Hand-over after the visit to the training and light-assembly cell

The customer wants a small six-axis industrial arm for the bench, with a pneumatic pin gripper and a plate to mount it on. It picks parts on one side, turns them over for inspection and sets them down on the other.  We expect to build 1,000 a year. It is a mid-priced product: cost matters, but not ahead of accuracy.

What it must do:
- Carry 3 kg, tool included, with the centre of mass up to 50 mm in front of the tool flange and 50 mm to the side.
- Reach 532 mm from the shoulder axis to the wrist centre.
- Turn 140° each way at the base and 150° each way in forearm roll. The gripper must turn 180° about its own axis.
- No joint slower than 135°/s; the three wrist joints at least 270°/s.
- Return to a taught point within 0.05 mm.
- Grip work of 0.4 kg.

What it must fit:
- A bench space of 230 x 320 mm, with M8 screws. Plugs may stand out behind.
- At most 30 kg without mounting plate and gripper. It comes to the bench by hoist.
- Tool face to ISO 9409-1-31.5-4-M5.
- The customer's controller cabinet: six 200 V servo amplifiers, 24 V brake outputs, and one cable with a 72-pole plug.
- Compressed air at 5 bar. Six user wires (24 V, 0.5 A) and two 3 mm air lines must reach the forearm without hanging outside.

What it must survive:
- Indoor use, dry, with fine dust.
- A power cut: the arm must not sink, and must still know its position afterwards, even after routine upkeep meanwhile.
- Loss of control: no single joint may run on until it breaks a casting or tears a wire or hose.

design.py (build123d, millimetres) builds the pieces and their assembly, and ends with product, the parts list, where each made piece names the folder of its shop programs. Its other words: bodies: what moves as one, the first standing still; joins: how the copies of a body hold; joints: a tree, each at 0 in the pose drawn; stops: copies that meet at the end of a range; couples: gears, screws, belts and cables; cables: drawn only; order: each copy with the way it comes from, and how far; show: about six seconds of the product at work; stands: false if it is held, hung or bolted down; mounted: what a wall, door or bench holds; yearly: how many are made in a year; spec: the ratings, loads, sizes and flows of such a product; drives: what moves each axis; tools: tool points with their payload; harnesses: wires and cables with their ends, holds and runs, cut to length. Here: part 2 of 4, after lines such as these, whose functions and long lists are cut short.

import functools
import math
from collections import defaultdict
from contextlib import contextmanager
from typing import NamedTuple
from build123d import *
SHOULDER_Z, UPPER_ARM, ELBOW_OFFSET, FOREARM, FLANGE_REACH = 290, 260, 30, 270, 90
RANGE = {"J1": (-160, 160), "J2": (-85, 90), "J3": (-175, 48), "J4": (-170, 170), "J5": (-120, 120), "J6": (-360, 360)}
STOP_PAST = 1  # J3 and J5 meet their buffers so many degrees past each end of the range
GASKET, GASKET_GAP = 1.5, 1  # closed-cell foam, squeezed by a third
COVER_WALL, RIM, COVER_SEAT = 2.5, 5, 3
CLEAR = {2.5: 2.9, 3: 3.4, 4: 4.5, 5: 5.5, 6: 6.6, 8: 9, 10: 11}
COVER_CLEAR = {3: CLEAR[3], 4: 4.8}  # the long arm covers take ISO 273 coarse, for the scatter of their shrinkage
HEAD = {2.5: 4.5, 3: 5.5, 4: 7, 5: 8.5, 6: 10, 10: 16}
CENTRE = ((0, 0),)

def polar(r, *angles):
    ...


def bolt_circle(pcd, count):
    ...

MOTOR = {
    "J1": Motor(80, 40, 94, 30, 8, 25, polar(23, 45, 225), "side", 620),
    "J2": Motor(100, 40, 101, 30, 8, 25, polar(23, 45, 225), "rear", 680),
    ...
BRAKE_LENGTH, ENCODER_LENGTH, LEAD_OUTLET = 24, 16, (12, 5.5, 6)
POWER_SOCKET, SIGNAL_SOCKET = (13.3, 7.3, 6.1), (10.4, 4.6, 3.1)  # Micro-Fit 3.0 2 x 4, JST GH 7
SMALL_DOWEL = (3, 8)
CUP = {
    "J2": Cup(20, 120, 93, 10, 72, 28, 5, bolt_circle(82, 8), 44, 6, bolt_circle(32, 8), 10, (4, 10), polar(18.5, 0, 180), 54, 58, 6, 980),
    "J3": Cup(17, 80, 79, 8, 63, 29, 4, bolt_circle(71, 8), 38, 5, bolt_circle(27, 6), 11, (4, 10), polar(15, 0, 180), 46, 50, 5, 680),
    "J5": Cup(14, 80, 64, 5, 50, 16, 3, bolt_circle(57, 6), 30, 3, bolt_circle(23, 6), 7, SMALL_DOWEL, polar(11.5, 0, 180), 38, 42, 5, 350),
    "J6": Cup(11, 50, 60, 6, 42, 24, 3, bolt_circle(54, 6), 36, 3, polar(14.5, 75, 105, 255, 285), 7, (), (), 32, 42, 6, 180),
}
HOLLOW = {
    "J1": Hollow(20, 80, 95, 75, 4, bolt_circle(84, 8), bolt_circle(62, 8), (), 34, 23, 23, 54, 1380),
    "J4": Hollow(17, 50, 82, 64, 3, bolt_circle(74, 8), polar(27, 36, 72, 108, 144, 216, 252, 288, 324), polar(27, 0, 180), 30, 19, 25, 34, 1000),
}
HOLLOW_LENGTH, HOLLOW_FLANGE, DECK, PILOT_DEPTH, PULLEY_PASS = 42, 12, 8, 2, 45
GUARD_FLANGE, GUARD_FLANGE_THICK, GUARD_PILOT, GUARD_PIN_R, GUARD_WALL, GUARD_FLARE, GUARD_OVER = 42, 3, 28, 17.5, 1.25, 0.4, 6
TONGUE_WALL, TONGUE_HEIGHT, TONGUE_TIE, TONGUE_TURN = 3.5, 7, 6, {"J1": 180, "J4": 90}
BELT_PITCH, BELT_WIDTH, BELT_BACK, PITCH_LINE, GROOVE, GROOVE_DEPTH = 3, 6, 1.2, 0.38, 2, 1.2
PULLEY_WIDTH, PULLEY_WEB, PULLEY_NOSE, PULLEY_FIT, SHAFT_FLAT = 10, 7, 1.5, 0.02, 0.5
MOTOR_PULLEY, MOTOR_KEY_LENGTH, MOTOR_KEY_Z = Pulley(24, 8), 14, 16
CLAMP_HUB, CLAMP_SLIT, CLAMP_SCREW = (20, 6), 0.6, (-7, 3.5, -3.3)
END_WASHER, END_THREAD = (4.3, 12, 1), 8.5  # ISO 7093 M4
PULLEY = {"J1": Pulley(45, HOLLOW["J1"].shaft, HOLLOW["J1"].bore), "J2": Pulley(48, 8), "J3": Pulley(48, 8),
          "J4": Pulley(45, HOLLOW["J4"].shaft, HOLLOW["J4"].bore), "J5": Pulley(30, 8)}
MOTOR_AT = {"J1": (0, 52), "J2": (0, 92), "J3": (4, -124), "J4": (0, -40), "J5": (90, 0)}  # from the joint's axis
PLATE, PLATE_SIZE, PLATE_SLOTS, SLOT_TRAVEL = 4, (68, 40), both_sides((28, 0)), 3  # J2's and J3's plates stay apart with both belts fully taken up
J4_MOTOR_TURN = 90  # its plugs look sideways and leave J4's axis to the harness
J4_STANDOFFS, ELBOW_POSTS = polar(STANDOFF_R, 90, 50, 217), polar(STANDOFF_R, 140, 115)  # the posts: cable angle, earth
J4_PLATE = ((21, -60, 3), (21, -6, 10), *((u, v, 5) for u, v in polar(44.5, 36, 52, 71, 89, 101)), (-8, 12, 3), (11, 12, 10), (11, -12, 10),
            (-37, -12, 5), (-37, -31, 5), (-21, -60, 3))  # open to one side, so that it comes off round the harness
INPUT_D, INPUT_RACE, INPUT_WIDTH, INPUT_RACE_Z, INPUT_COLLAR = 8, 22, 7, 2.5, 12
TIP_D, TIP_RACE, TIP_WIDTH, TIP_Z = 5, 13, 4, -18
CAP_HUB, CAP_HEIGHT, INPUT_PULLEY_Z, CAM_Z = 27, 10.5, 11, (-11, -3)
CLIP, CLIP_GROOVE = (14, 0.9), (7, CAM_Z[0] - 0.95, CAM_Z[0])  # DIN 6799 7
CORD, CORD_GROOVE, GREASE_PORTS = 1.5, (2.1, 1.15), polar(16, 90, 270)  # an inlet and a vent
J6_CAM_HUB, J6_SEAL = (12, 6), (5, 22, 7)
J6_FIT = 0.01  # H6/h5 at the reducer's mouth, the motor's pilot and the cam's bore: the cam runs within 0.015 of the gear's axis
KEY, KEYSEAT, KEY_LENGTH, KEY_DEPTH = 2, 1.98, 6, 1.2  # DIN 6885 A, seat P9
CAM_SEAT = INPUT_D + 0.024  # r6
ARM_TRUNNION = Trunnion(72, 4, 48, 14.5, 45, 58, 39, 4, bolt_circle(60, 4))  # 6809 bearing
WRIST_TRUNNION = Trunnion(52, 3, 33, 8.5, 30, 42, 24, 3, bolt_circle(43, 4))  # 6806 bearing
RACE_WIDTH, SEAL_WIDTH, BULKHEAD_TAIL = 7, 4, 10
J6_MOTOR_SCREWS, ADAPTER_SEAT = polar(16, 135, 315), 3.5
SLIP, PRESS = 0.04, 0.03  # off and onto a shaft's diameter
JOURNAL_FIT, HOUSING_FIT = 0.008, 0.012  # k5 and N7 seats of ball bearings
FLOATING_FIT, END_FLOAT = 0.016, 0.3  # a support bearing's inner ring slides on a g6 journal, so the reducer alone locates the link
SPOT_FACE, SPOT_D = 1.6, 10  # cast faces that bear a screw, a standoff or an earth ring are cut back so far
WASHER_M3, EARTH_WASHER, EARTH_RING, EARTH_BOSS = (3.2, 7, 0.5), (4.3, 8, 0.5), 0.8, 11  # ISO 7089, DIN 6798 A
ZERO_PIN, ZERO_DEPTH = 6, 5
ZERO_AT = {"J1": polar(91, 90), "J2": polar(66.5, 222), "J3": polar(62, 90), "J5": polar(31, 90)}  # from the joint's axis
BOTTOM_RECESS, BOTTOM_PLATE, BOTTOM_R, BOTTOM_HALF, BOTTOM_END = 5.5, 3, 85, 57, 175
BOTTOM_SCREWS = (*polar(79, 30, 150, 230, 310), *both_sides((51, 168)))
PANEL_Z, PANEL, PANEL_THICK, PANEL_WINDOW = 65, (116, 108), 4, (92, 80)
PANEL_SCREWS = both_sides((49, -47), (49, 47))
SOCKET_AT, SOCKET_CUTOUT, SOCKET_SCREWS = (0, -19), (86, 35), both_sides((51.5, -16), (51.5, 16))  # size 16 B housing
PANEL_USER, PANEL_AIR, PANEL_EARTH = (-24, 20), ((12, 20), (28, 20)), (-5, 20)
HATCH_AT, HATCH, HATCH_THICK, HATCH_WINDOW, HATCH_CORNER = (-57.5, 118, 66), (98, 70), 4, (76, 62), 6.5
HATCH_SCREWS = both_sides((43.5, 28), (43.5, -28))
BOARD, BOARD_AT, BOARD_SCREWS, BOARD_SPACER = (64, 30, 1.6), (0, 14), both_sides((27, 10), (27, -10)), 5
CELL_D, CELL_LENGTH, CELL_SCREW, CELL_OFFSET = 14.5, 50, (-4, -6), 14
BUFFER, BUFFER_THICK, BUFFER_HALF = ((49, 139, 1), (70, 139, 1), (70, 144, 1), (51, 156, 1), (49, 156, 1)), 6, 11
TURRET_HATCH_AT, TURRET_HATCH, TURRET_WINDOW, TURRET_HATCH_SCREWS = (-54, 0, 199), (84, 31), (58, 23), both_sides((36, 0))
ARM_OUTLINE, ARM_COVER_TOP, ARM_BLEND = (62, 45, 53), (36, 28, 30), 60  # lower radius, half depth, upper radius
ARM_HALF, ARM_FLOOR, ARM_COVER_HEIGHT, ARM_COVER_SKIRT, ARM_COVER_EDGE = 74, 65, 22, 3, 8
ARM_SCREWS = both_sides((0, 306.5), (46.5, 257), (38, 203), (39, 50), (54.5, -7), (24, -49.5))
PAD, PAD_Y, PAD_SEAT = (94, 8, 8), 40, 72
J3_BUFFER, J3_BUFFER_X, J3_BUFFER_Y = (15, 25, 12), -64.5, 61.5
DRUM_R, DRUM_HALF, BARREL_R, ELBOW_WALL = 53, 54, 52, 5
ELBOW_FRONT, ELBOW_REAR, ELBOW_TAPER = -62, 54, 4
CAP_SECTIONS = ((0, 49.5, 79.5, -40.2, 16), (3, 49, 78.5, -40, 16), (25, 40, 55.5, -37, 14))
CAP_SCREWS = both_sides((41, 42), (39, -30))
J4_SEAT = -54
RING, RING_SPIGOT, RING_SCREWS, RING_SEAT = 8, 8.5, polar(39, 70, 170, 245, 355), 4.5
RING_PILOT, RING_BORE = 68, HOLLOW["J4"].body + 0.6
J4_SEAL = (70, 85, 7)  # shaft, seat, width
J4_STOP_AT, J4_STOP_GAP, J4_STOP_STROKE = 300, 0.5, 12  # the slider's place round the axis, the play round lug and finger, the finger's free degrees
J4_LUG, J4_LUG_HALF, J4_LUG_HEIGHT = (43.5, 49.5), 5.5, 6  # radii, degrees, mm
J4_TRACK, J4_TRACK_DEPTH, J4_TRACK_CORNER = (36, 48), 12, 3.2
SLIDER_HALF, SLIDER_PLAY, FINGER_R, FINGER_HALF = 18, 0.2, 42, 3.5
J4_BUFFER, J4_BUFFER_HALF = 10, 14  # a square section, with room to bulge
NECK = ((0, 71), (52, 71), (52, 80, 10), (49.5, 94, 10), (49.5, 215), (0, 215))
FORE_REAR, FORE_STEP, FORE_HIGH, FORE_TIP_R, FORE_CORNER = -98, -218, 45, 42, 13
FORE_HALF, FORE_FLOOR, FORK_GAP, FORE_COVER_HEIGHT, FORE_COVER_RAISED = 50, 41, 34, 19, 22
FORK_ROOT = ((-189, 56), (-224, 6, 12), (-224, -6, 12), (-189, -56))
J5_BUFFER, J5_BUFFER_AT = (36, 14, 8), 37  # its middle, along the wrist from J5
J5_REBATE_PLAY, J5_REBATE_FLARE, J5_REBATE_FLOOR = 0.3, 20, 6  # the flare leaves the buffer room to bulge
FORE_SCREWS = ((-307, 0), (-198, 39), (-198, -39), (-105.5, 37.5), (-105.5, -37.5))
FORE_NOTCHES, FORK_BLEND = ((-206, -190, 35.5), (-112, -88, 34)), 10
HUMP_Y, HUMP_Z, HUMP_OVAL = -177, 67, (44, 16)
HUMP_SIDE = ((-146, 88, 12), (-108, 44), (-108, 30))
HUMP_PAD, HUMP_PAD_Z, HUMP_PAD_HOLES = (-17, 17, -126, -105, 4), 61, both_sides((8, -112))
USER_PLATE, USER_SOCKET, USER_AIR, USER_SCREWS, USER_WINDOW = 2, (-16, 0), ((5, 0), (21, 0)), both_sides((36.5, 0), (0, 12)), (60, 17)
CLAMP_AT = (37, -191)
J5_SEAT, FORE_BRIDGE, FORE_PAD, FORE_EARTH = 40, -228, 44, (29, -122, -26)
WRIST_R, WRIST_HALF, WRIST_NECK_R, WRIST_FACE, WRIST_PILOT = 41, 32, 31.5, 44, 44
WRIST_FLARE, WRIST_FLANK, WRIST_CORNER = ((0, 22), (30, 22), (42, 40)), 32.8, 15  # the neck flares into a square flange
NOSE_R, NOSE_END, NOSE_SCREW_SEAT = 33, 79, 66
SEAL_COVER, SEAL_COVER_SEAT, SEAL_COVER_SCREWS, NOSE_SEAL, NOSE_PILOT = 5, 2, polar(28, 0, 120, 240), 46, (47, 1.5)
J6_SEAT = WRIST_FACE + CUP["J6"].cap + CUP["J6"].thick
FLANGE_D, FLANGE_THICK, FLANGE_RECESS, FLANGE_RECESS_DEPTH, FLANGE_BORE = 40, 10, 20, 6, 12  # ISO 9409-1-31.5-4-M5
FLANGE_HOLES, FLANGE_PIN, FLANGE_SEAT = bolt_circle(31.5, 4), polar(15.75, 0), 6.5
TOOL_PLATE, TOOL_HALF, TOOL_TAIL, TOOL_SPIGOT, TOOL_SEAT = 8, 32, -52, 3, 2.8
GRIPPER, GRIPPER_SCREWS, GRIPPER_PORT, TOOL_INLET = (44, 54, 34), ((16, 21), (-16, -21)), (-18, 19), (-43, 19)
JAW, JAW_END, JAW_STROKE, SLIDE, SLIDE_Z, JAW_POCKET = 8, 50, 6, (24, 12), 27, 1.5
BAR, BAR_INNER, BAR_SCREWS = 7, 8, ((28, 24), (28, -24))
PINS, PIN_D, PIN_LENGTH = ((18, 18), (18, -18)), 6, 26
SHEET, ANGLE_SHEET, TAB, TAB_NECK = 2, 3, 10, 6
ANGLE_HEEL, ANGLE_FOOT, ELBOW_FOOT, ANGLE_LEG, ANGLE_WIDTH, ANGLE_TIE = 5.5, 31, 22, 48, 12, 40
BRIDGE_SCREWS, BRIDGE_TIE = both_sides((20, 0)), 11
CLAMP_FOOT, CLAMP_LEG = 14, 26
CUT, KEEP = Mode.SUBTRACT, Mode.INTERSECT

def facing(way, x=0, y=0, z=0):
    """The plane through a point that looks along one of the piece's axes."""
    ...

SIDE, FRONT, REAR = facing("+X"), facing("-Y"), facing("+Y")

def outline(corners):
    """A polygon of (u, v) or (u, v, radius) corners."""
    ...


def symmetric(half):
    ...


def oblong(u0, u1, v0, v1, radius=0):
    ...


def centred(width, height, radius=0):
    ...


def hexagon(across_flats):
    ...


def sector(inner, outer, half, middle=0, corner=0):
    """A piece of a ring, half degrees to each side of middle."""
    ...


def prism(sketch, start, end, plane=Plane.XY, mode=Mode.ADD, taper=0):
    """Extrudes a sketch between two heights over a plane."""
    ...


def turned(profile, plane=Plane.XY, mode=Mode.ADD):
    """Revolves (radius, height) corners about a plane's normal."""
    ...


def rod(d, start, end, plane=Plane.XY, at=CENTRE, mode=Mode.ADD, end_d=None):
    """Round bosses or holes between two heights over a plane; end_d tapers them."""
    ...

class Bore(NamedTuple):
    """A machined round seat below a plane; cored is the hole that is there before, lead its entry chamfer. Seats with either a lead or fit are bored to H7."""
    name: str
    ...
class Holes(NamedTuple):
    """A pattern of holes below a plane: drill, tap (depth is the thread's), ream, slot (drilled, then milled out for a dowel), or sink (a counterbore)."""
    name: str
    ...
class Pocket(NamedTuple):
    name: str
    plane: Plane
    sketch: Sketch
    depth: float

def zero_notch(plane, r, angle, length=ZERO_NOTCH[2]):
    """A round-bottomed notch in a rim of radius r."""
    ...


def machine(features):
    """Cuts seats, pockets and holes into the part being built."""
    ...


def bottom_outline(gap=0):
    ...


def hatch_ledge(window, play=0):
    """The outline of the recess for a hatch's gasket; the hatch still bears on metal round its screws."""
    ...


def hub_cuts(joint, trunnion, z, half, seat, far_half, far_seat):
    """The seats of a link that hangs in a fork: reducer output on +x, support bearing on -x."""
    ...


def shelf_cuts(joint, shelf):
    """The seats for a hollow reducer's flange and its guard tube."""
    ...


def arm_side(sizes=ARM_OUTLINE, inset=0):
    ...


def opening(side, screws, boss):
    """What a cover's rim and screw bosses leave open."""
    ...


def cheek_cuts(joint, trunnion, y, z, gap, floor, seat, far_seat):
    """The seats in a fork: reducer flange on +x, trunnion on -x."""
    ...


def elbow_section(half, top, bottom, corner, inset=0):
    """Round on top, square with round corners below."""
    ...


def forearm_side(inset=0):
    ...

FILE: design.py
def hump(front, inset=0):
    """The oval housing of the user connections on top of the forearm; its front leans back for draft."""
    a, b = (s - inset for s in HUMP_OVAL)
    with BuildSketch() as section:
        with Locations((0, HUMP_Z)):
            Ellipse(a, b)
        add(symmetric([(a + 1.5, 30), (a, HUMP_Z)]))
    with BuildPart() as p:
        prism(section.sketch, 100, 200, FRONT)
        prism(outline([(front - 1.5, 30), (front, 88), *((c[0] - 1.2 * inset, *c[1:]) for c in HUMP_SIDE)]), -50, 50, SIDE, KEEP)
    return p.part


def j4_lug(stock=0):
    return sector(J4_LUG[0] - stock, J4_LUG[1] + stock, J4_LUG_HALF + math.degrees(stock / J4_LUG[0]), J4_STOP_AT - 180)


@functools.cache
def forearm_skin(stock=0):
    with BuildPart() as p:
        turned([(c[0], c[1] - stock) if c[1] == NECK[0][1] else c for c in NECK], FRONT)
        prism(j4_lug(stock), NECK[0][1], NECK[0][1] - J4_LUG_HEIGHT - stock, FRONT)
        prism(forearm_side(), -FORE_HALF - stock, FORE_HALF + stock, SIDE)
        add(hump(HUMP_Y - 1.2))
        prism(oblong(*HUMP_PAD), FORE_HIGH - 2, HUMP_PAD_Z, taper=5)
    return p.part


J5_MOTOR_Y = MOTOR_AT["J5"][0] - FOREARM
J5_BUFFER_SEATS = [Plane(Pos(0, -FOREARM, 0) * Rot(0, turn, 0) * Rot(-abs(end) - STOP_PAST, 0, 0) * facing("-Z", 0, -J5_BUFFER_AT, WRIST_FLANK + J5_BUFFER[2]).location)
                   for turn, end in zip((0, 180), RANGE["J5"])]


@functools.cache
def forearm_room():
    unit, shelf, high = HOLLOW["J4"], J4_SEAT - HOLLOW_LENGTH, FORE_HIGH - RIM
    pocket = opening(forearm_side(RIM), FORE_SCREWS, 10)
    width, length = (size + 2 * J5_REBATE_PLAY for size in J5_BUFFER[:2])
    with BuildSketch() as inside:
        add(outline([*((c[0] + 6, *c[1:]) for c in FORK_ROOT), (0, -56), (0, 56)]))
        add(oblong(-FOREARM, shelf - DECK, 0.5 - high, high - 0.5, 3), mode=KEEP)
    with BuildPart() as fork:
        prism(outline([*FORK_ROOT, (-320, -56), (-320, 56)]), -FORK_GAP, FORK_GAP, SIDE)
        chamfer([e for e in fork.edges() if abs(e.center().X) > FORK_GAP - 1 and e.center().Y > FORK_ROOT[1][0] - 1], FORK_BLEND)
        rod(2 * WRIST_R + 6, -FORK_GAP, FORK_GAP, SIDE, [(-FOREARM, 0)])
    with BuildPart() as p:
        prism(inside.sketch, 1 - FORK_GAP, FORK_GAP - 1, SIDE)
        prism(opening(inside.sketch, FORE_SCREWS, 11), -FORE_FLOOR, 0, SIDE)
        with BuildPart():
            add(hump(HUMP_Y + 8, RIM))
            prism(centred(2 * FORK_GAP - 4, 400), 0, 100, mode=KEEP)
        for side in (1, -1):
            prism(pocket, side * FORE_FLOOR, side * (FORE_HALF + 2), SIDE)
        rod(10, -FORE_FLOOR, -FORE_PAD, SIDE, [(FORE_BRIDGE, u) for u, _ in BRIDGE_SCREWS], CUT)
        prism(oblong(J5_MOTOR_Y - 22, J5_MOTOR_Y + 22, -22, 22, 3), 0, FORE_HALF, SIDE)
        rod(EARTH_BOSS, FORE_EARTH[0] - SPOT_FACE, FORK_GAP, SIDE, [FORE_EARTH[1:]], CUT)
        for seat in J5_BUFFER_SEATS:
            prism(centred(width + 2 * RIM, length + 2 * RIM, RIM), -J5_REBATE_FLOOR, 0, seat, CUT, taper=-J5_REBATE_FLARE)
        add(fork.part)
        for seat in J5_BUFFER_SEATS:
            prism(centred(width, length, 2), 0, J5_BUFFER[2], seat, taper=-J5_REBATE_FLARE)
        rod(CUP["J5"].body - 4, 0, FORE_HALF, SIDE, [(-FOREARM, 0)])
        rod(WRIST_TRUNNION.pilot - 4, -FORE_HALF, 0, SIDE, [(-FOREARM, 0)])
        rod(unit.flange - 2, NECK[0][1] - 2, -shelf - PILOT_DEPTH, FRONT)
    return p.part


def forearm_cuts():
    plate, user = facing("+X", J5_SEAT, J5_MOTOR_Y), facing("-Y", y=HUMP_Y, z=HUMP_Z)
    neck, (_, seat, width), flange = facing("+Y", y=-NECK[0][1]), J4_SEAL, HOLLOW["J4"].flange
    return [
        *cheek_cuts("J5", WRIST_TRUNNION, -FOREARM, 0, FORK_GAP, FORE_HALF, J5_SEAT, J5_SEAT),
        Pocket("motor pad", plate.offset(FORE_HALF - J5_SEAT), centred(48, 69, 6.5), FORE_HALF - J5_SEAT),
        Holes("motor plate screws", plate, tuple((v, u) for u, v in PLATE_SLOTS), 4, 9, "tap"),
        Holes("cover screws", SIDE.offset(FORE_HALF), FORE_SCREWS, 3, 8, "tap"),
        Holes("cover screws", facing("-X").offset(FORE_HALF), tuple((-u, v) for u, v in FORE_SCREWS), 3, 8, "tap"),
        Holes("cable bridge screws", facing("-X", -FORE_PAD, FORE_BRIDGE), tuple((v, u) for u, v in BRIDGE_SCREWS), 3, 7.5, "tap"),
        Holes("earth seat", facing("-X", *FORE_EARTH).offset(SPOT_FACE), CENTRE, EARTH_BOSS + 3, SPOT_FACE, "sink"),
        Holes("earth screw", SIDE.offset(FORE_FLOOR), (FORE_EARTH[1:],), 4, FORE_FLOOR - FORE_EARTH[0] + 2, "tap"),
        Holes("zero pin hole", facing("-X", -FORE_FLOOR, -FOREARM), ZERO_AT["J5"], ZERO_PIN, FORE_FLOOR - FORK_GAP + 1, "ream"),
        Bore("seal seat", neck, seat, width, flange - 2, 0.5),
        Bore("reducer room", neck.offset(-width), flange + 1, HOLLOW_LENGTH - J4_SEAT - PILOT_DEPTH - NECK[0][1] - width, flange - 2),
        zero_notch(neck, BARREL_R, 270),
        Holes("accessory holes", Plane.XY.offset(HUMP_PAD_Z), HUMP_PAD_HOLES, 4, 8, "tap"),
        *shelf_cuts("J4", facing("+Y", y=J4_SEAT - HOLLOW_LENGTH)),
        Pocket("user plate face", Plane.XY.offset(HUMP_Z + 17), oblong(-54, 54, HUMP_Y - 14, HUMP_Y, 6.5), 33.5),
        Pocket("user window", user, centred(*USER_WINDOW, 6.5), 10),
        Holes("user plate screws", user, USER_SCREWS, 3, 7.5, "tap"),
        Holes("hose clamp screw", Plane.XY.offset(FORE_HIGH), (CLAMP_AT,), 4, 8.5, "tap"),
    ]


def make_forearm():
    with BuildPart() as p:
        add(forearm_skin())
        add(forearm_room(), mode=CUT)
        machine(forearm_cuts())
    return p.part


# ================================================================ wrist
@functools.cache
def wrist_skin(stock=0):
    half, end = WRIST_HALF - 0.2, WRIST_FACE + stock
    upper = [(half, half, WRIST_CORNER), (0, WRIST_FLANK, 100), (-half, half, WRIST_CORNER)]
    with BuildPart() as flange:
        turned([*WRIST_FLARE, (WRIST_FLARE[-1][0], end), (0, end)], FRONT)
        prism(outline([*upper, *((-u, -v, r) for u, v, r in upper)]), 0, end, FRONT, KEEP)
    with BuildPart() as p:
        turned([(0, -WRIST_HALF), (WRIST_R - 1.5, -WRIST_HALF, 4), (WRIST_R, 0), (WRIST_R - 1.5, WRIST_HALF, 4), (0, WRIST_HALF)], SIDE)
        rod(2 * WRIST_NECK_R, 0, end, FRONT)
        add(flange.part)
    return p.part


@functools.cache
def wrist_room():
    with BuildPart() as p:
        turned([(0, -22), (WRIST_R - 5, -22, 3), (WRIST_R - 5, 18, 3), (0, 18)], SIDE)
        prism(centred(33, 33, 5), 0, WRIST_FACE + 2, FRONT)
        prism(oblong(-20.5, 0, -7.5, 7.5, 2), 0, WRIST_FACE + 2, FRONT)  # the motor's leads pass here
        rod(WRIST_TRUNNION.race - 8, -WRIST_HALF, 0, SIDE)
    return p.part


def wrist_cuts():
    face = FRONT.offset(WRIST_FACE)
    return [
        *hub_cuts("J5", WRIST_TRUNNION, 0, WRIST_HALF, J5_SEAT, WRIST_HALF, J5_SEAT),
        Bore("adapter pilot", face, WRIST_PILOT, PILOT_DEPTH + 0.5, 30, 0.5),
        Holes("nose screws", face, CUP["J6"].holes, 3, 9.5, "tap"),
        Holes("zero pin hole", facing("-X", -WRIST_HALF), ZERO_AT["J5"], ZERO_PIN, ZERO_DEPTH, "ream"),
    ]


def make_wrist():
    with BuildPart() as p:
        add(wrist_skin())
        add(wrist_room(), mode=CUT)
        machine(wrist_cuts())
    return p.part


# ================================================================ covers and gaskets
@functools.cache
def arm_cover_body(wall=0):
    inset = 1.3 * wall
    with BuildPart() as p:
        loft([arm_side(inset=wall),
              Pos(0, 0, ARM_COVER_SKIRT - wall / 3) * arm_side(inset=wall + 0.2),
              Pos(0, 0, ARM_COVER_HEIGHT - wall) * arm_side(ARM_COVER_TOP, inset - wall)], ruled=True)
        fillet(p.edges().group_by(Axis.Z)[-1], ARM_COVER_EDGE - wall)
    return p.part

@functools.cache
def forearm_cover_body(wall=0):
    with BuildPart() as raised:
        prism(forearm_side(wall), 0, FORE_COVER_RAISED - wall, taper=2)
        fillet(raised.edges().group_by(Axis.Z)[-1], 7 - wall)
        prism(outline([(FORE_STEP - 4 + wall, 0), (0, 0), (0, 30), (FORE_STEP + 2 + wall, 30)]), -60, 60, FRONT, KEEP)
    with BuildPart() as p:
        prism(forearm_side(wall), 0, FORE_COVER_HEIGHT - wall, taper=2)
        fillet(p.edges().group_by(Axis.Z)[-1], 12 - wall)
        add(raised.part)
        for start, end, floor in FORE_NOTCHES:  # the upper and lower screws lie in open notches
            for side in (1, -1):
                notch = oblong(start - wall, end + wall, side * (floor - wall), side * 60, 4 + wall)
                prism(notch, 0 if wall else COVER_SEAT, 30, mode=CUT, taper=-2)
    return p.part


@functools.cache
def elbow_cap_body(wall=0):
    with BuildPart() as p:
        loft([Pos(0, 0, min(z, CAP_SECTIONS[-1][0] - wall)) * elbow_section(*sizes, wall * (1 if z < 20 else 0.7))
              for z, *sizes in CAP_SECTIONS], ruled=True)
    return p.part


def cover_room(body, screws, d):
    """The hollow of a cover, less the walls of its screw wells."""
    with BuildPart() as p:
        add(body(COVER_WALL))
        rod(HEAD[d] + 4.5, 0, 30, at=screws, mode=CUT, end_d=HEAD[d] + 6)
    return p.part


def cover_outside(body, screws, d):
    """A cover's outer form with its screw wells; a foot under each well bears on the casting and sets the gasket's squeeze."""
    with BuildPart() as p:
        add(body())
        rod(HEAD[d], -GASKET_GAP, 0, at=screws)
        rod(COVER_CLEAR[d], -GASKET_GAP, 0, at=screws, mode=CUT)
        rod(HEAD[d] + 1, COVER_SEAT, 30, at=screws, mode=CUT, end_d=HEAD[d] + 2.5)
        rod(COVER_CLEAR[d], 0, COVER_SEAT, at=screws, mode=CUT, end_d=COVER_CLEAR[d] + 0.2)
    return p.part


ARM_COVER, FOREARM_COVER, ELBOW_CAP = (arm_cover_body, ARM_SCREWS, 4), (forearm_cover_body, FORE_SCREWS, 3), (elbow_cap_body, CAP_SCREWS, 3)


def make_cover(cover):
    with BuildPart() as p:
        add(cover_outside(*cover))
        add(cover_room(*cover), mode=CUT)
    return p.part


def make_arm_cover():
    return make_cover(ARM_COVER)


def make_forearm_cover():
    return make_cover(FOREARM_COVER)


def make_elbow_cap():
    return make_cover(ELBOW_CAP)


def gasket(outer, inner, screws, d):
    """A band that passes inboard of each screw, so that no screw hole leads past it."""
    edge = outer.faces()[0].outer_wire()
    with BuildSketch() as band:
        add(outer)
        add(opening(inner, screws, HEAD[d] + 7), mode=CUT)
        for u, v in screws:
            mouth = edge.closest_points((u, v, 0))[0]
            SlotCenterPoint((mouth.X, mouth.Y), (u, v), HEAD[d] + 0.5, mode=CUT)
    with BuildPart() as p:
        prism(band.sketch, 0, GASKET)
    return p.part


def make_arm_gasket():
    return gasket(arm_side(inset=0.5), arm_side(inset=RIM), ARM_SCREWS, 4)


def make_forearm_gasket():
    return gasket(forearm_side(0.5), forearm_side(RIM), FORE_SCREWS, 3)


def make_elbow_gasket():
    return gasket(elbow_section(*CAP_SECTIONS[0][1:], 0.5), elbow_section(*CAP_SECTIONS[0][1:], RIM), CAP_SCREWS, 3)


def hatch_gasket(window):
    with BuildSketch() as band:
        add(hatch_ledge(window, 0.2))
        add(centred(*window, HATCH_CORNER), mode=CUT)
    return plate(band.sketch, GASKET)


def make_battery_hatch_gasket():
    return hatch_gasket(HATCH_WINDOW)


def make_turret_hatch_gasket():
    return hatch_gasket(TURRET_WINDOW)


def make_j1_buffer():
    return plate(outline(BUFFER), BUFFER_THICK)


def make_j3_buffer():
    return plate(centred(*J3_BUFFER[:2], 2), J3_BUFFER[2])


def make_j5_buffer():
    return plate(centred(*J5_BUFFER[:2], 2), J5_BUFFER[2])


def make_j4_buffer():
    return plate(sector(J4_TRACK[1] - J4_BUFFER, J4_TRACK[1], J4_BUFFER_HALF, corner=J4_TRACK_CORNER), J4_BUFFER)


SLIDER_THICK, SLIDER_HEIGHT = J4_TRACK_DEPTH - SLIDER_PLAY, J4_TRACK_DEPTH + RING


def slider_outline():
    return sector(J4_TRACK[0] + SLIDER_PLAY, J4_TRACK[1] - SLIDER_PLAY, SLIDER_HALF, corner=1)


def slider_finger():
    return sector(FINGER_R, J4_TRACK[1] - SLIDER_PLAY, FINGER_HALF)


def make_j4_stop_slider():
    with BuildPart() as p:
        prism(slider_outline(), 0, SLIDER_THICK)
        prism(slider_finger(), SLIDER_THICK, SLIDER_HEIGHT)
    return p.part


def make_stop_pad():
    with BuildPart() as p:
        prism(centred(*PAD[:2], 2), 0, PAD[2])
    return p.part


# ================================================================ sheet-metal pieces
def plate(flat, thickness, features=()):
    with BuildPart() as p:
        prism(flat, 0, thickness)
        machine(features)
    return p.part


def pierced(sketch, *holes):
    """A flat with patterns of (diameter, points) cut out."""
    with BuildSketch() as s:
        add(sketch)
        for d, points in holes:
            with Locations(*points):
                Circle(d / 2, mode=CUT)
    return s.sketch


def bottom_plate_flat():
    return pierced(bottom_outline(), (CLEAR[4], BOTTOM_SCREWS))


def make_bottom_plate():
    return plate(bottom_plate_flat(), BOTTOM_PLATE)


def connector_plate_flat():
    with BuildSketch() as s:
        add(pierced(centred(*PANEL, 5), (CLEAR[4], PANEL_SCREWS), (12.3, [PANEL_USER]), (10.3, PANEL_AIR)))
        with Locations(SOCKET_AT):
            RectangleRounded(*SOCKET_CUTOUT, 2, mode=CUT)
    return s.sketch


SOCKET_HOLES = tuple((u + SOCKET_AT[0], v + SOCKET_AT[1]) for u, v in SOCKET_SCREWS)
PANEL_TAPS = [Holes("socket and earth screws", Plane.XY.offset(PANEL_THICK), (*SOCKET_HOLES, PANEL_EARTH), 4, PANEL_THICK + 2, "tap")]


def make_connector_plate():
    return plate(connector_plate_flat(), PANEL_THICK, PANEL_TAPS)


def battery_hatch_flat():
    return pierced(centred(*HATCH, HATCH_CORNER), (CLEAR[4], HATCH_SCREWS))


BOARD_HOLES = tuple((u + BOARD_AT[0], v + BOARD_AT[1]) for u, v in BOARD_SCREWS)
HATCH_TAPS = [Holes("board and battery screws", Plane.XY.offset(HATCH_THICK), (*BOARD_HOLES, CELL_SCREW), 3, HATCH_THICK + 2, "tap")]


def make_battery_hatch():
    return plate(battery_hatch_flat(), HATCH_THICK, HATCH_TAPS)


def turret_hatch_flat():
    return pierced(centred(*TURRET_HATCH, HATCH_CORNER), (CLEAR[4], TURRET_HATCH_SCREWS))


def make_turret_hatch():
    return plate(turret_hatch_flat(), SHEET)


def user_plate_flat():
    (a, b), (u, v) = (size - 0.5 for size in HUMP_OVAL), (38.5, 7)  # where the oval's four arcs meet
    with BuildSketch() as s:
        with BuildLine():
            for side in (1, -1):
                ThreePointArc((side * u, side * v), (0, side * b), (-side * u, side * v))
                ThreePointArc((side * u, -side * v), (side * a, 0), (side * u, side * v))
        make_face()
    return pierced(s.sketch, (CLEAR[3], USER_SCREWS), (12.3, [USER_SOCKET]), (10.3, USER_AIR))


def make_user_plate():
    return plate(user_plate_flat(), USER_PLATE)


def slotted(sketch, slots, motor_at):
    with BuildSketch() as s:
        add(pierced(sketch, (MOTOR["J1"].pilot + 0.25, [motor_at])))
        with Locations(*slots):
            SlotCenterToCenter(SLOT_TRAVEL, CLEAR[4], rotation=90, mode=CUT)
    return s.sketch


def motor_taps(motor_at, turn=0):
    return [Holes("motor screws", Plane(Pos(*motor_at, PLATE) * Rot(0, 0, turn)), MOTOR["J1"].holes, 4, PLATE + 2, "tap")]


def motor_plate_flat():
    return slotted(centred(*PLATE_SIZE, 4), PLATE_SLOTS, (0, 0))


def make_motor_plate():
    return plate(motor_plate_flat(), PLATE, motor_taps((0, 0)))


def j4_motor_plate_flat():
    return slotted(outline(J4_PLATE), J4_STANDOFFS, MOTOR_AT["J4"])


def make_j4_motor_plate():
    return plate(j4_motor_plate_flat(), PLATE, motor_taps(MOTOR_AT["J4"], J4_MOTOR_TURN))


def cable_bridge_flat():
    reach, neck = BRIDGE_SCREWS[0][0] + TAB / 2, TAB_NECK / 2
    half = [(reach, -TAB / 2, 2), (reach, TAB / 2, 2), (neck, TAB / 2, 1), (neck, BRIDGE_TIE + 4), (TAB / 2, BRIDGE_TIE + 4), (TAB / 2, BRIDGE_TIE + 8, 1.5)]
    return pierced(symmetric(half), (CLEAR[3], BRIDGE_SCREWS))


def make_cable_bridge():
    return plate(cable_bridge_flat(), SHEET)


def angle(foot, leg, width, windows):
    """A bent bracket, screwed at the origin; windows are cut in its leg as (across, across, height, height)."""
    with BuildPart() as p:
        t = ANGLE_SHEET
        section = [(-ANGLE_HEEL, 0), (foot, 0, 2 * t), (foot, leg), (foot - t, leg), (foot - t, t, t), (-ANGLE_HEEL, t)]
        prism(outline(section), -width / 2, width / 2, FRONT)
        rod(CLEAR[4], 0, t, mode=CUT)
        for window in windows:
            prism(oblong(*window, 1), foot - t, foot, SIDE, CUT)
    return p.part


CABLE_ANGLE = (ANGLE_FOOT, ANGLE_LEG, ANGLE_WIDTH, [(-TAB_NECK / 2, TAB_NECK / 2, ANGLE_TIE - 12, ANGLE_TIE - 8)])
ELBOW_BRACKET = (ELBOW_FOOT, ANGLE_LEG, ANGLE_WIDTH, [(side * TAB_NECK / 2, side * TAB, ANGLE_TIE - 4, ANGLE_TIE + 4) for side in (1, -1)])
HOSE_CLAMP = (CLAMP_FOOT, CLAMP_LEG, 16, [(-4.5, 4.5, CLAMP_LEG - 14, CLAMP_LEG - 5)])


def make_cable_angle():
    return angle(*CABLE_ANGLE)


def make_elbow_angle():
    return angle(*ELBOW_BRACKET)


def make_hose_clamp():
    return angle(*HOSE_CLAMP)


def make_battery_board():
    return plate(pierced(centred(*BOARD[:2]), (3.2, BOARD_SCREWS)), BOARD[2])


# ================================================================ turned pieces
class Round(NamedTuple):
    """A turned piece: outside and bore as (radius, z) with z rising, and what is drilled or milled after."""
    outside: list
    bore: list
    cuts: list = []


def steps(*lands, edge=0.4, inside=False):
    """A profile from (diameter, from, to) lands; ends and outer corners are broken by edge."""
    sign, points = -1 if inside else 1, []
    for k, (d, start, end) in enumerate(lands):
        r = d / 2
        before, after = (not 0 <= i < len(lands) or sign * (d - lands[i][0]) > 3 * edge for i in (k - 1, k + 1))
        points += [(r - sign * edge, start), (r, start + edge)] if before else [(r, start)]
        points += [(r, end - edge), (r - sign * edge, end)] if after else [(r, end)]
    return points


def make_round(piece):
    bore = piece.bore or [(0, piece.outside[0][1]), (0, piece.outside[-1][1])]
    with BuildPart() as p:
        turned([*piece.outside, *bore[::-1]])
        machine(piece.cuts)
    return p.part


def input_cap(joint):
    """Closes a reducer's grease room; one bore takes the bearing and, on the grease side, the shaft seal."""
    unit, lip, face = CUP[joint], INPUT_RACE_Z + INPUT_WIDTH, Plane.XY.offset(CUP[joint].cap)
    return Round(steps((unit.mouth - SLIP, -PILOT_DEPTH, 0), (unit.flange, 0, unit.cap), (CAP_HUB, unit.cap, CAP_HEIGHT)),
                 steps((INPUT_RACE - HOUSING_FIT, -PILOT_DEPTH, lip), (INPUT_RACE - 3, lip, CAP_HEIGHT), edge=0.3, inside=True),
                 [Holes("reducer screws", face, unit.holes, CLEAR[unit.screw], unit.cap + 1),
                  Holes("grease ports", face, GREASE_PORTS, 4, unit.cap + PILOT_DEPTH + 1.5, "tap")])


def make_j2_input_cap():
    return make_round(input_cap("J2"))


def make_j3_input_cap():
    return make_round(input_cap("J3"))


def make_j5_input_cap():
    return make_round(input_cap("J5"))


def key_outline(width=KEY, length=KEY_LENGTH):
    with BuildSketch() as s:
        SlotOverall(length, width, rotation=90)
    return s.sketch


CAM_KEY_Z, PULLEY_KEY_Z, KEYWAY_R = sum(CAM_Z) / 2, INPUT_PULLEY_Z + 2.5, INPUT_D / 2 + 1


def input_shaft():
    end, top = INPUT_PULLEY_Z + PULLEY_WEB - 0.4, SIDE.offset(INPUT_D / 2)  # it ends short of the washer, which bears on the pulley
    races = INPUT_RACE_Z + INPUT_WIDTH
    lands = ((TIP_D + JOURNAL_FIT, TIP_Z, TIP_Z + TIP_WIDTH), (CAM_SEAT, TIP_Z + TIP_WIDTH, CAM_Z[1]), (INPUT_COLLAR, CAM_Z[1], INPUT_RACE_Z),
             (INPUT_D + JOURNAL_FIT, INPUT_RACE_Z, races), (INPUT_D, races + 1, end))
    return Round(steps(*lands, edge=0.3), [],
                 [*(Pocket("keyseat", top, Pos(0, z) * key_outline(KEYSEAT), KEY_DEPTH) for z in (CAM_KEY_Z, PULLEY_KEY_Z)),
                  Holes("end screw", Plane.XY.offset(end), CENTRE, 4, END_THREAD, "tap")])


def make_input_shaft():
    d, start, end = CLIP_GROOVE
    with BuildPart() as p:
        add(make_round(input_shaft()))
        turned([(d / 2, start), (INPUT_D, start), (INPUT_D, end), (d / 2, end)], mode=CUT)
    return p.part


def trunnion(t):
    end, shoulder = -t.pilot_length - RACE_WIDTH, END_FLOAT - t.pilot_length
    return Round(steps((t.journal - FLOATING_FIT, end, shoulder), (t.pilot - SLIP, shoulder, 0), (t.flange, 0, t.thick)),
                 steps((t.bore, end, t.thick), edge=1.2, inside=True),
                 [Holes("flange screws", Plane.XY.offset(t.thick), t.holes, CLEAR[t.screw], t.thick + 1)])


def make_arm_trunnion():
    return make_round(trunnion(ARM_TRUNNION))


def make_wrist_trunnion():
    return make_round(trunnion(WRIST_TRUNNION))


def guard_tube(joint):
    """A slippery liner that keeps the harness off the fast hollow shaft; its end is cut back to a tongue that the harness is tied to.
    Its flange is shut in between the link and the reducer's output, and a dowel in its notch takes the harness's twist."""
    unit, notch = HOLLOW[joint], SMALL_DOWEL[0] / 2 + 0.05
    d, start, end = unit.bore - 1, -HOLLOW_LENGTH - unit.tail - GUARD_OVER, DECK + unit.tongue
    bore = d / 2 - GUARD_WALL
    tongue = 2 * (bore + TONGUE_WALL)
    lands = (d, start, 0.1), (GUARD_FLANGE, 0.1, GUARD_FLANGE_THICK), (GUARD_PILOT + 3 * PRESS, GUARD_FLANGE_THICK, DECK), (tongue, DECK, end)
    return Round(steps(*lands, edge=0.3), [(bore + GUARD_FLARE, start), (bore, start + 3 * GUARD_FLARE), (bore, end)],
                 [Pocket("tongue", SIDE.offset(tongue / 2), oblong(-20, 20, DECK + 1, end + 7, 5.5), tongue - TONGUE_HEIGHT),
                  Pocket("dowel notch", SIDE.offset(GUARD_FLANGE / 2), oblong(-notch, notch, -2, GUARD_FLANGE_THICK + 2, 1.4), GUARD_FLANGE / 2 - GUARD_PIN_R + 2)])


def make_j1_guard_tube():
    return make_round(guard_tube("J1"))


def make_j4_guard_tube():
    return make_round(guard_tube("J4"))


def pulley_r(teeth):
    return round(teeth * BELT_PITCH / (2 * math.pi) - PITCH_LINE, 2)


def grooves(teeth, start, end):
    """Cuts the round-bottomed grooves of a 3 mm pitch pulley"""
    with BuildSketch() as s:
        with PolarLocations(pulley_r(teeth) - GROOVE_DEPTH + GROOVE, teeth):
            SlotOverall(2 * GROOVE, GROOVE)
    prism(s.sketch, start, end, mode=CUT)


def pulley_screws(shaft):
    return bolt_circle(shaft - 5, 4)


def pulley_blank(wheel):
    rim, seat = (2 * pulley_r(wheel.teeth), 0, PULLEY_WIDTH), wheel.bore + PULLEY_FIT
    if wheel.passage:
        return Round(steps(rim, edge=0.3), steps((wheel.passage, 0, PULLEY_WEB), (seat, PULLEY_WEB, PULLEY_WIDTH), edge=0.3, inside=True),
                     [Holes("shaft screws", Plane.XY.offset(PULLEY_WEB), pulley_screws(wheel.bore), CLEAR[3], PULLEY_WEB + 0.2)])
    windows = [Holes("ways to the grease plugs", facing("-Z"), GREASE_PORTS, 5, PULLEY_WIDTH + 0.05)] if wheel == PULLEY["J2"] else []
    return Round(steps((INPUT_COLLAR, -PULLEY_NOSE, 0), rim, edge=0.3),
                 steps((seat, -PULLEY_NOSE, PULLEY_WEB), (END_WASHER[1] + 1, PULLEY_WEB, PULLEY_WIDTH), edge=0.3, inside=True), windows)


def make_pulley(wheel):
    with BuildPart() as p:
        add(make_round(pulley_blank(wheel)))
        grooves(wheel.teeth, 0, PULLEY_WIDTH)
        if not wheel.passage:
            prism(oblong(0, KEYWAY_R, -KEY / 2, KEY / 2), -PULLEY_NOSE, PULLEY_WEB, mode=CUT)
    return p.part


def make_j1_pulley():
    return make_pulley(PULLEY["J1"])


def make_arm_pulley():
    return make_pulley(PULLEY["J2"])


def make_j4_pulley():
    return make_pulley(PULLEY["J4"])


def make_j5_pulley():
    return make_pulley(PULLEY["J5"])


def seal_ring():
    """A pilot centres it in the elbow, and its hard-anodised spigot is the land of J4's lip seal. It covers J4's stop, whose lug runs in its groove."""
    top, face, land, gap = RING + RING_SPIGOT, Plane.XY.offset(RING), J4_SEAL[0] / 2, J4_STOP_GAP
    with BuildSketch() as groove:
        Circle(J4_LUG[1] + gap)
        Circle(J4_LUG[0] - gap, mode=CUT)
    window = sector(FINGER_R - gap, J4_TRACK[1] + gap, FINGER_HALF + J4_STOP_STROKE, J4_STOP_AT, 2.2)
    return Round([*steps((RING_PILOT - SLIP, -PILOT_DEPTH, 0), (2 * BARREL_R, 0, RING)), (land, RING), (land, top - 1.5), (land - 0.6, top)],
                 steps((RING_BORE, -PILOT_DEPTH, top), inside=True),
                 [Pocket("stop groove", face, groove.sketch, RING - ELBOW_FRONT - NECK[0][1] + J4_LUG_HEIGHT + gap),
                  Pocket("finger window", face, window, RING + 0.5), zero_notch(face, BARREL_R, 270),
                  Holes("screw wells", face, RING_SCREWS, 6, RING - RING_SEAT, "sink"),
                  Holes("screws", Plane.XY.offset(RING_SEAT), RING_SCREWS, CLEAR[3], RING_SEAT + 1)])


def make_seal_ring():
    return make_round(seal_ring())


def wrist_nose():
    """z is the distance from the wrist centre."""
    unit, start, pilot, face = CUP["J6"], WRIST_FACE + 0.5, NOSE_END - NOSE_PILOT[1] - 0.5, Plane.XY.offset(NOSE_END)
    outside = [(NOSE_R - 2, start), (NOSE_R - 1.5, start + 0.5), (NOSE_R - 1.5, 52), (NOSE_R, 55), (NOSE_R, NOSE_END - 0.5), (NOSE_R - 0.5, NOSE_END)]
    return Round(outside, steps((unit.flange + SLIP, start, J6_SEAT), (unit.body + 1, J6_SEAT, pilot), (NOSE_PILOT[0], pilot, NOSE_END), edge=0.3, inside=True),
                 [Holes("screw wells", face, unit.holes, 6, NOSE_END - NOSE_SCREW_SEAT, "sink"),
                  Holes("screws", Plane.XY.offset(NOSE_SCREW_SEAT), unit.holes, CLEAR[3], NOSE_SCREW_SEAT - J6_SEAT + 1),
                  Holes("seal cover screws", face, SEAL_COVER_SCREWS, 3, 8, "tap")])


def make_wrist_nose():
    return make_round(wrist_nose())


def seal_cover():
    (pilot, depth), floor = NOSE_PILOT, SEAL_COVER - SEAL_WIDTH
    return Round(steps((pilot - SLIP, -depth, 0), (2 * NOSE_R, 0, SEAL_COVER), edge=0.5),
                 steps((FLANGE_D + 3, -depth, floor), (NOSE_SEAL, floor, SEAL_COVER), edge=0.3, inside=True),
                 [Holes("screw wells", Plane.XY.offset(SEAL_COVER), SEAL_COVER_SCREWS, 6, SEAL_COVER - SEAL_COVER_SEAT, "sink"),
                  Holes("screws", Plane.XY.offset(SEAL_COVER_SEAT), SEAL_COVER_SCREWS, CLEAR[3], SEAL_COVER_SEAT + 0.3),
                  zero_notch(Plane.XY.offset(SEAL_COVER), NOSE_SEAL / 2 + 2.5, 180, 1)])


def make_seal_cover():
    return make_round(seal_cover())


def j6_adapter():
    """Its spigot in the reducer's mouth and its seat for the motor's pilot centre the cam; its rim stays clear of the nose."""
    unit, motor, spigot, (_, seal, width) = CUP["J6"], MOTOR["J6"], facing("-Z", z=-PILOT_DEPTH), J6_SEAL
    top, shoulder = unit.cap + PILOT_DEPTH, width - PILOT_DEPTH
    return Round(steps((unit.mouth - J6_FIT, -PILOT_DEPTH, 0), (unit.flange - 0.3, 0, unit.cap), (WRIST_PILOT - SLIP, unit.cap, top)),
                 steps((seal, -PILOT_DEPTH, shoulder), (motor.pilot + J6_FIT, shoulder, top), edge=0.3, inside=True),
                 [Holes("motor screw wells", spigot, J6_MOTOR_SCREWS, 6, PILOT_DEPTH + ADAPTER_SEAT, "sink"),
                  Holes("motor screws", spigot, J6_MOTOR_SCREWS, CLEAR[3], PILOT_DEPTH + top + 1),
                  Holes("nose screws", facing("-Z"), unit.holes, CLEAR[3], unit.cap + 0.5)])


def make_j6_adapter():
    return make_round(j6_adapter())


def tool_flange():
    """Its face is that of ISO 9409-1-31.5-4-M5."""
    face, floor, holes = Plane.XY.offset(FLANGE_THICK), FLANGE_THICK - FLANGE_RECESS_DEPTH, CUP["J6"].hub_holes
    return Round(steps((FLANGE_D, 0, FLANGE_THICK)),
                 steps((FLANGE_BORE, 0, floor), (FLANGE_RECESS, floor, FLANGE_THICK), inside=True),
                 [Holes("screw wells", face, holes, 6, FLANGE_THICK - FLANGE_SEAT, "sink"),
                  Holes("screws", Plane.XY.offset(FLANGE_SEAT), holes, CLEAR[3], FLANGE_SEAT + 1),
                  Holes("tool screws", face, FLANGE_HOLES, 5, 7, "tap"),
                  Holes("pin hole", face, FLANGE_PIN, 5, 7, "ream"), zero_notch(face, FLANGE_D / 2, 180)])


def make_tool_flange():
    return make_round(tool_flange())


# ================================================================ gripper
def finger_pin():
    return Round(steps((PIN_D - 1 + PRESS, 1 - BAR, 0), (PIN_D, 0, PIN_LENGTH), edge=0.5), [])


def make_finger_pin():
    return make_round(finger_pin())


def tool_plate_outline():
    return oblong(TOOL_TAIL, TOOL_HALF, -TOOL_HALF, TOOL_HALF, 2)


def tool_plate_cuts():
    under, top = Plane.XY.offset(TOOL_PLATE), facing("-Z")
    edge = facing("-X", TOOL_TAIL, GRIPPER_PORT[1], TOOL_PLATE / 2 + 0.5)
    return [Holes("screw wells", under, FLANGE_HOLES, 9, TOOL_PLATE - TOOL_SEAT, "sink"),
            Holes("flange screws", Plane.XY.offset(TOOL_SEAT), FLANGE_HOLES, CLEAR[5], TOOL_SEAT + 1),
            Holes("pin hole", top, FLANGE_PIN, 5, TOOL_PLATE + 0.5, "slot"),  # the spigot centres the plate and the pin only clocks it
            Holes("gripper screws", under, GRIPPER_SCREWS, 4, TOOL_PLATE + 1.5, "tap"),
            Holes("air port", under, (GRIPPER_PORT,), 2.5, 3.5),
            Holes("air inlet", top, ((TOOL_INLET[0], -TOOL_INLET[1]),), 5, 4, "tap"),
            Holes("air passage", edge, CENTRE, 3.3, GRIPPER_PORT[0] - TOOL_TAIL + 1),
            Holes("passage plug", edge, CENTRE, 4, 6.1, "tap")]


def make_tool_plate():
    with BuildPart() as p:
        prism(tool_plate_outline(), 0, TOOL_PLATE)
        turned([(0, -TOOL_SPIGOT), *steps((FLANGE_RECESS - SLIP, -TOOL_SPIGOT, 1)), (0, 1)])
        machine(tool_plate_cuts())
    return p.part


def jaw_outline():
    return oblong(1 - TOOL_HALF, TOOL_HALF - 1, TOOL_PLATE + 0.5 - SLIDE_Z, JAW_END - SLIDE_Z, 1)

def jaw_cuts():
    """The jaw lies about its slide's middle, with its outer face up."""
    return [Holes("screw well", Plane.XY.offset(JAW), CENTRE, 8, 4.2, "sink"),
            Holes("screw", Plane.XY.offset(JAW - 4.2), CENTRE, CLEAR[4], 4),
            Pocket("slide pocket", facing("-Z"), centred(SLIDE[0] + 0.1, SLIDE[1] + 0.1, 3.5), JAW_POCKET),
            Holes("finger bar screws", facing("+Y", y=JAW_END - SLIDE_Z, z=JAW / 2), tuple((v, 0) for _, v in BAR_SCREWS), 3, 8, "tap")]


def make_jaw():
    return plate(jaw_outline(), JAW, jaw_cuts())


def finger_bar_outline():
    return oblong(BAR_INNER, TOOL_HALF + 1, -TOOL_HALF, TOOL_HALF, 1)


def finger_bar_cuts():
    return [Holes("screw wells", Plane.XY.offset(BAR), BAR_SCREWS, 6, BAR / 2, "sink"),
            Holes("screws", Plane.XY.offset(BAR / 2), BAR_SCREWS, CLEAR[3], BAR / 2 + 1),
            Holes("pin seats", Plane.XY.offset(BAR), PINS, PIN_D - 1, BAR + 1, "ream")]


def make_finger_bar():
    return plate(finger_bar_outline(), BAR, finger_bar_cuts())


def make_gripper_body():
    with BuildPart() as p:
        prism(centred(*GRIPPER[:2], 2), TOOL_PLATE, TOOL_PLATE + GRIPPER[2])
        for way in ("+X", "-X"):
            prism(centred(SLIDE[0] + 6.1, SLIDE[1] + 6.1, 6), 2, 8 + JAW_STROKE, facing(way, z=SLIDE_Z), CUT)
            prism(centred(SLIDE[0] + 0.1, SLIDE[1] + 0.1, 3.5), 2, GRIPPER[0], facing(way, z=SLIDE_Z), CUT)
        for way in ("+Y", "-Y"):
            for u in (-9, 9):  # sensor grooves
                prism(oblong(u - 2, u + 2, 0, JAW_END), GRIPPER[1] / 2 - 3, GRIPPER[1], facing(way), CUT)
        rod(CLEAR[4], 0, JAW_END, at=GRIPPER_SCREWS, mode=CUT)
        rod(2.5, 0, SLIDE_Z, at=[GRIPPER_PORT], mode=CUT)
        rod(5.4, 0, TOOL_PLATE + 0.8, at=[GRIPPER_PORT], mode=CUT)
    return p.part


def make_gripper_slide():
    axis, end = facing("+X", z=SLIDE_Z), TOOL_HALF - JAW + JAW_POCKET
    with BuildPart() as p:
        prism(centred(SLIDE[0] + 6, SLIDE[1] + 6, 6), 2, 8, axis)
        prism(centred(*SLIDE, 3.5), 8, end, axis)
        rod(4, end - 10, end, axis, mode=CUT)
    return p.part


# ================================================================ bought drives
def motor_section(m):
    half, corner = m.square / 2, m.square / 2 - (13.5 if m.square == 40 else 2)
    return symmetric([(corner, -half), (half, -corner), (half, corner), (corner, half)])


def motor_sockets(m):
    """The mouths of the power and the encoder socket."""
    if m.outlet == "rear":
        return facing("-Z", y=-7, z=-m.length), facing("-Z", y=7, z=-m.length)
    start = BRAKE_LENGTH + ENCODER_LENGTH - m.length
    return facing("+Y", y=m.square / 2, z=start - 4.5), facing("+Y", y=m.square / 2, z=start - 12)


def cut_sockets(m):
    for mouth, (width, height, depth) in zip(motor_sockets(m), (POWER_SOCKET, SIGNAL_SOCKET)):
        prism(centred(width, height), -depth, 0, mouth, CUT)


def make_stator(m):
    rear = BRAKE_LENGTH + ENCODER_LENGTH - m.length
    with BuildPart() as p:
        prism(motor_section(m), rear, -5)
        prism(centred(m.square, m.square, 3), -5, 0)
        rod(m.pilot, 0, 2.5)
        rod(m.shaft + 0.06, rear, 2.5, mode=CUT)
        rod(m.square / 2 + 1, rear + 5, -8, mode=CUT)
        rod(CLEAR[4] if m.square == 40 else 3, -7, 0, at=m.holes, mode=CUT)
    return p.part


def make_rotor(m):
    rear = BRAKE_LENGTH + ENCODER_LENGTH - m.length
    with BuildPart() as p:
        rod(m.shaft, 8 - m.length, m.shaft_length)
        rod(m.square / 2, rear + 5.1, -8.1)  # magnets
        rod(m.square - 12, rear - 21, rear - 19)  # brake disc
        rod(m.square - 14, 8 - m.length, 9 - m.length)  # code disc
        if m is MOTOR["J6"]:  # the shaft is round under its seal, and the cam stops on the flat's end
            prism(oblong(m.shaft / 2 - SHAFT_FLAT, m.shaft, -4, 4), PILOT_DEPTH + CUP["J6"].cap - CAM_Z[1], m.shaft_length, mode=CUT)
        else:
            prism(Pos(0, MOTOR_KEY_Z) * key_outline(KEYSEAT, MOTOR_KEY_LENGTH), m.shaft / 2 - KEY_DEPTH, m.shaft, SIDE, CUT)
    return p.part


def make_brake(m):
    rear = ENCODER_LENGTH - m.length
    with BuildPart() as p:
        prism(motor_section(m), rear, rear + BRAKE_LENGTH)
        rod(m.shaft + 1, rear, rear + BRAKE_LENGTH, mode=CUT)
        rod(m.square - 11, rear + 2.8, rear + 5.2, mode=CUT)
        if m.outlet == "side":
            cut_sockets(m)
    return p.part


def make_encoder(m):
    with BuildPart() as p:
        prism(motor_section(m), -m.length, ENCODER_LENGTH - m.length)
        rod(m.square - 8, 7 - m.length, ENCODER_LENGTH - m.length, mode=CUT)
        if m.outlet == "rear":
            cut_sockets(m)
        if m.outlet == "leads":
            width, height, length = LEAD_OUTLET
            prism(oblong(-width / 2, width / 2, m.square / 2, m.square / 2 + height), -m.length, length - m.length)
    return p.part


def cup_radius(unit):
    return max(unit.hub, unit.mouth - 4) / 2 + 0.5


def roller_track(r, z):
    """The V of a crossed-roller bearing, rising in z"""
    return [(r, z - 1.5), (r + 1.5, z), (r, z + 1.5)]


def make_cup_housing(unit):
    r, front, teeth = cup_radius(unit) + 0.05, 3 - unit.reach, unit.mouth / 2 - 1.9
    ring_end, cord, (width, depth) = unit.hub_depth + 2.5 - unit.reach, (unit.cord_bore + CORD) / 2, CORD_GROOVE
    with BuildPart() as p:
        turned([(r, front), *roller_track(r, front + 2.5), (r, ring_end), (teeth, ring_end), (teeth, unit.thick - 2.5),
                (unit.mouth / 2, unit.thick - 2.5), (unit.mouth / 2, unit.thick), (unit.flange / 2, unit.thick),
                (unit.flange / 2, 0), ((unit.body - SLIP) / 2, 0), ((unit.body - SLIP) / 2, front + 0.5), (unit.body / 2 - 0.5, front)])
        rod(CLEAR[unit.screw], 0, unit.thick, at=unit.holes, mode=CUT)
        turned([(cord + u * width / 2, unit.thick - v * depth) for u, v in ((-1, 0), (-1, 1), (1, 1), (1, 0))], mode=CUT)
    return p.part


def make_cup_output(unit):
    r, face, cup, hub = cup_radius(unit), -unit.reach, unit.mouth / 2 - 2, (unit.hub - SLIP) / 2
    floor = face + unit.hub_depth + 2
    with BuildPart() as p:
        turned([(0, face), (hub - 0.4, face), (hub, face + 0.4), (hub, face + 3), (r, face + 3), *roller_track(r, face + 5.5), (r, floor),
                (cup, floor), (cup, unit.thick - 3), (cup - 0.8, unit.thick - 3), (cup - 0.8, floor), (0, floor)])
        rod(unit.hub_screw, face, face + unit.hub_depth, at=unit.hub_holes, mode=CUT)
        if unit is CUP["J6"]:
            rod(FLANGE_BORE - SLIP, face - 3, face)
        else:  # ordered with two dowel holes and a seat for the input shaft's tip bearing
            seat = unit.thick + TIP_Z
            rod(TIP_RACE + 4, face + 1, seat + TIP_WIDTH)
            rod(TIP_RACE + 4, seat + TIP_WIDTH, 0, mode=CUT)
            machine([Bore("tip bearing", Plane.XY.offset(seat + TIP_WIDTH), TIP_RACE + FLOATING_FIT, TIP_WIDTH + 0.1, lead=0.4)])
            rod(TIP_RACE - 3, seat - 0.8, seat, mode=CUT)
            rod(unit.dowel[0], face, face + unit.dowel[1] / 2, at=unit.dowel_holes, mode=CUT)
    return p.part


J6_SET_SCREW_Z = CUP["J6"].thick + CAM_Z[0] - J6_CAM_HUB[1] / 2


def make_cam(unit):
    start, end = (unit.thick + z for z in CAM_Z)
    with BuildSketch() as bore:
        if unit is CUP["J6"]:
            r = (MOTOR["J6"].shaft + J6_FIT) / 2
            Circle(r)
            add(oblong(r - SHAFT_FLAT, 5, -4, 4), mode=CUT)
        else:
            Circle(INPUT_D / 2)
            add(oblong(0, KEYWAY_R, -KEY / 2, KEY / 2))
    with BuildPart() as p:
        rod(unit.mouth - 5.8, start, end)
        if unit is CUP["J6"]:
            rod(J6_CAM_HUB[0], start - J6_CAM_HUB[1], start)
            rod(3, 0, J6_CAM_HUB[0], facing("+X", z=J6_SET_SCREW_Z), mode=CUT)
        prism(bore.sketch, start - J6_CAM_HUB[1], end, mode=CUT)
    return p.part


HOLLOW_SPLIT = HOLLOW_LENGTH - HOLLOW_FLANGE


def make_hollow_housing(unit):
    r, bore, track = (unit.body - SLIP) / 2, unit.shaft / 2 + 0.04, unit.body / 2 - 4.95
    with BuildPart() as p:
        turned([(r, HOLLOW_SPLIT - 0.5), (r, 0.5), (r - 0.5, 0), (bore, 0), (bore, 12), (track, 12),
                *roller_track(track, HOLLOW_SPLIT - 5), (track, HOLLOW_SPLIT - 0.5)])
        rod(unit.screw, 0, 10, at=unit.body_holes, mode=CUT)
        if unit.dowel_holes:
            rod(SMALL_DOWEL[0], 0, SMALL_DOWEL[1] / 2, at=unit.dowel_holes, mode=CUT)
    return p.part


def make_hollow_output(unit):
    r, bore, track = (unit.flange - SLIP) / 2, unit.shaft / 2 + 0.04, unit.body / 2 - 5
    with BuildPart() as p:
        turned([(track, 12.5), *roller_track(track, HOLLOW_SPLIT - 5), (track, HOLLOW_SPLIT), (r, HOLLOW_SPLIT), (r, HOLLOW_LENGTH - 0.4),
                (r - 0.4, HOLLOW_LENGTH), (bore, HOLLOW_LENGTH), (bore, 21.1), (track - 1, 21.1), (track - 1, 12.5)])
        rod(CLEAR[4], HOLLOW_SPLIT, HOLLOW_LENGTH, at=unit.flange_holes, mode=CUT)
    return p.part


def make_hollow_cam(unit):
    end = PULLEY_WEB - unit.tail
    with BuildPart() as p:
        turned([(0, end), *steps((unit.shaft, end, HOLLOW_LENGTH - 2), edge=0.3), (0, HOLLOW_LENGTH - 2)])
        rod(unit.body - 12.2, 12.1, 21)
        rod(unit.bore, end, HOLLOW_LENGTH, mode=CUT)
        rod(3, end, end + END_THREAD, at=pulley_screws(unit.shaft), mode=CUT)
    return p.part


def make_motor_pulley():
    r, (hub, length), screw = pulley_r(MOTOR_PULLEY.teeth), CLAMP_HUB, facing("+Y", *CLAMP_SCREW)
    with BuildPart() as p:
        rod(2 * r, 0, PULLEY_WIDTH)
        grooves(MOTOR_PULLEY.teeth, 1, PULLEY_WIDTH - 1)
        for z in (0, PULLEY_WIDTH - 1):
            rod(2 * r + 4, z, z + 1)
        rod(hub, -length, 0)
        rod(MOTOR_PULLEY.bore + PULLEY_FIT, -length, PULLEY_WIDTH, mode=CUT)
        prism(oblong(0, KEYWAY_R, -KEY / 2, KEY / 2), -length, PULLEY_WIDTH, mode=CUT)
        prism(oblong(-hub, 0, -CLAMP_SLIT / 2, CLAMP_SLIT / 2), -length, 0, mode=CUT)
        prism(oblong(-hub, 1, -hub, hub), -CLAMP_SLIT, 0, mode=CUT)
        prism(centred(HEAD[2.5] + 0.5, length - CLAMP_SLIT), 0, hub, screw, CUT)
        rod(CLEAR[2.5], -CLAMP_SCREW[1], 0, screw, mode=CUT)
        rod(2.5, -hub, 0, screw, mode=CUT)
    return p.part


def belt_length(joint):
    span, teeth = math.hypot(*MOTOR_AT[joint]), (PULLEY[joint].teeth, MOTOR_PULLEY.teeth)
    length = 2 * span + BELT_PITCH * sum(teeth) / 2 + (pulley_r(teeth[0]) - pulley_r(teeth[1])) ** 2 / span
    return BELT_PITCH * round(length / BELT_PITCH)


def make_belt(joint):
    """The belt's back about the driven pulley's axis, with its teeth left off"""
    large, small, (u, v) = pulley_r(PULLEY[joint].teeth), pulley_r(MOTOR_PULLEY.teeth), MOTOR_AT[joint]
    way, spread = math.degrees(math.atan2(v, u)), math.degrees(math.acos((large - small) / math.hypot(u, v)))
    with BuildPart() as p:
        with BuildSketch(Plane.XY.offset((PULLEY_WIDTH - BELT_WIDTH) / 2)):
            for back, mode in ((BELT_BACK, Mode.ADD), (0, CUT)):
                a = polar(large + back, way + spread, way + 180, way - spread)
                b = [(u + x, v + y) for x, y in polar(small + back, way - spread, way, way + spread)]
                with BuildLine():
                    ThreePointArc(*a)
                    Line(a[2], b[0])
                    ThreePointArc(*b)
                    Line(b[2], a[0])
                make_face(mode=mode)
        extrude(amount=BELT_WIDTH)
    return p.part


# ================================================================ standard parts
def make_screw(d, length):
    with BuildPart() as p:
        rod(d, -length, 0)
        rod(HEAD[d], 0, d)
        prism(hexagon(0.8 * d), d / 2, d, mode=CUT)
    return p.part


def make_button_screw():
    with BuildPart() as p:
        rod(4, -8, 0)
        rod(7.6, 0, 2.2, end_d=4)
        prism(hexagon(2.5), 0.9, 2.2, mode=CUT)
    return p.part


def make_ring(bore, outside, width):
    with BuildPart() as p:
        rod(outside, 0, width)
        if bore:
            rod(bore, 0, width, mode=CUT)
    return p.part
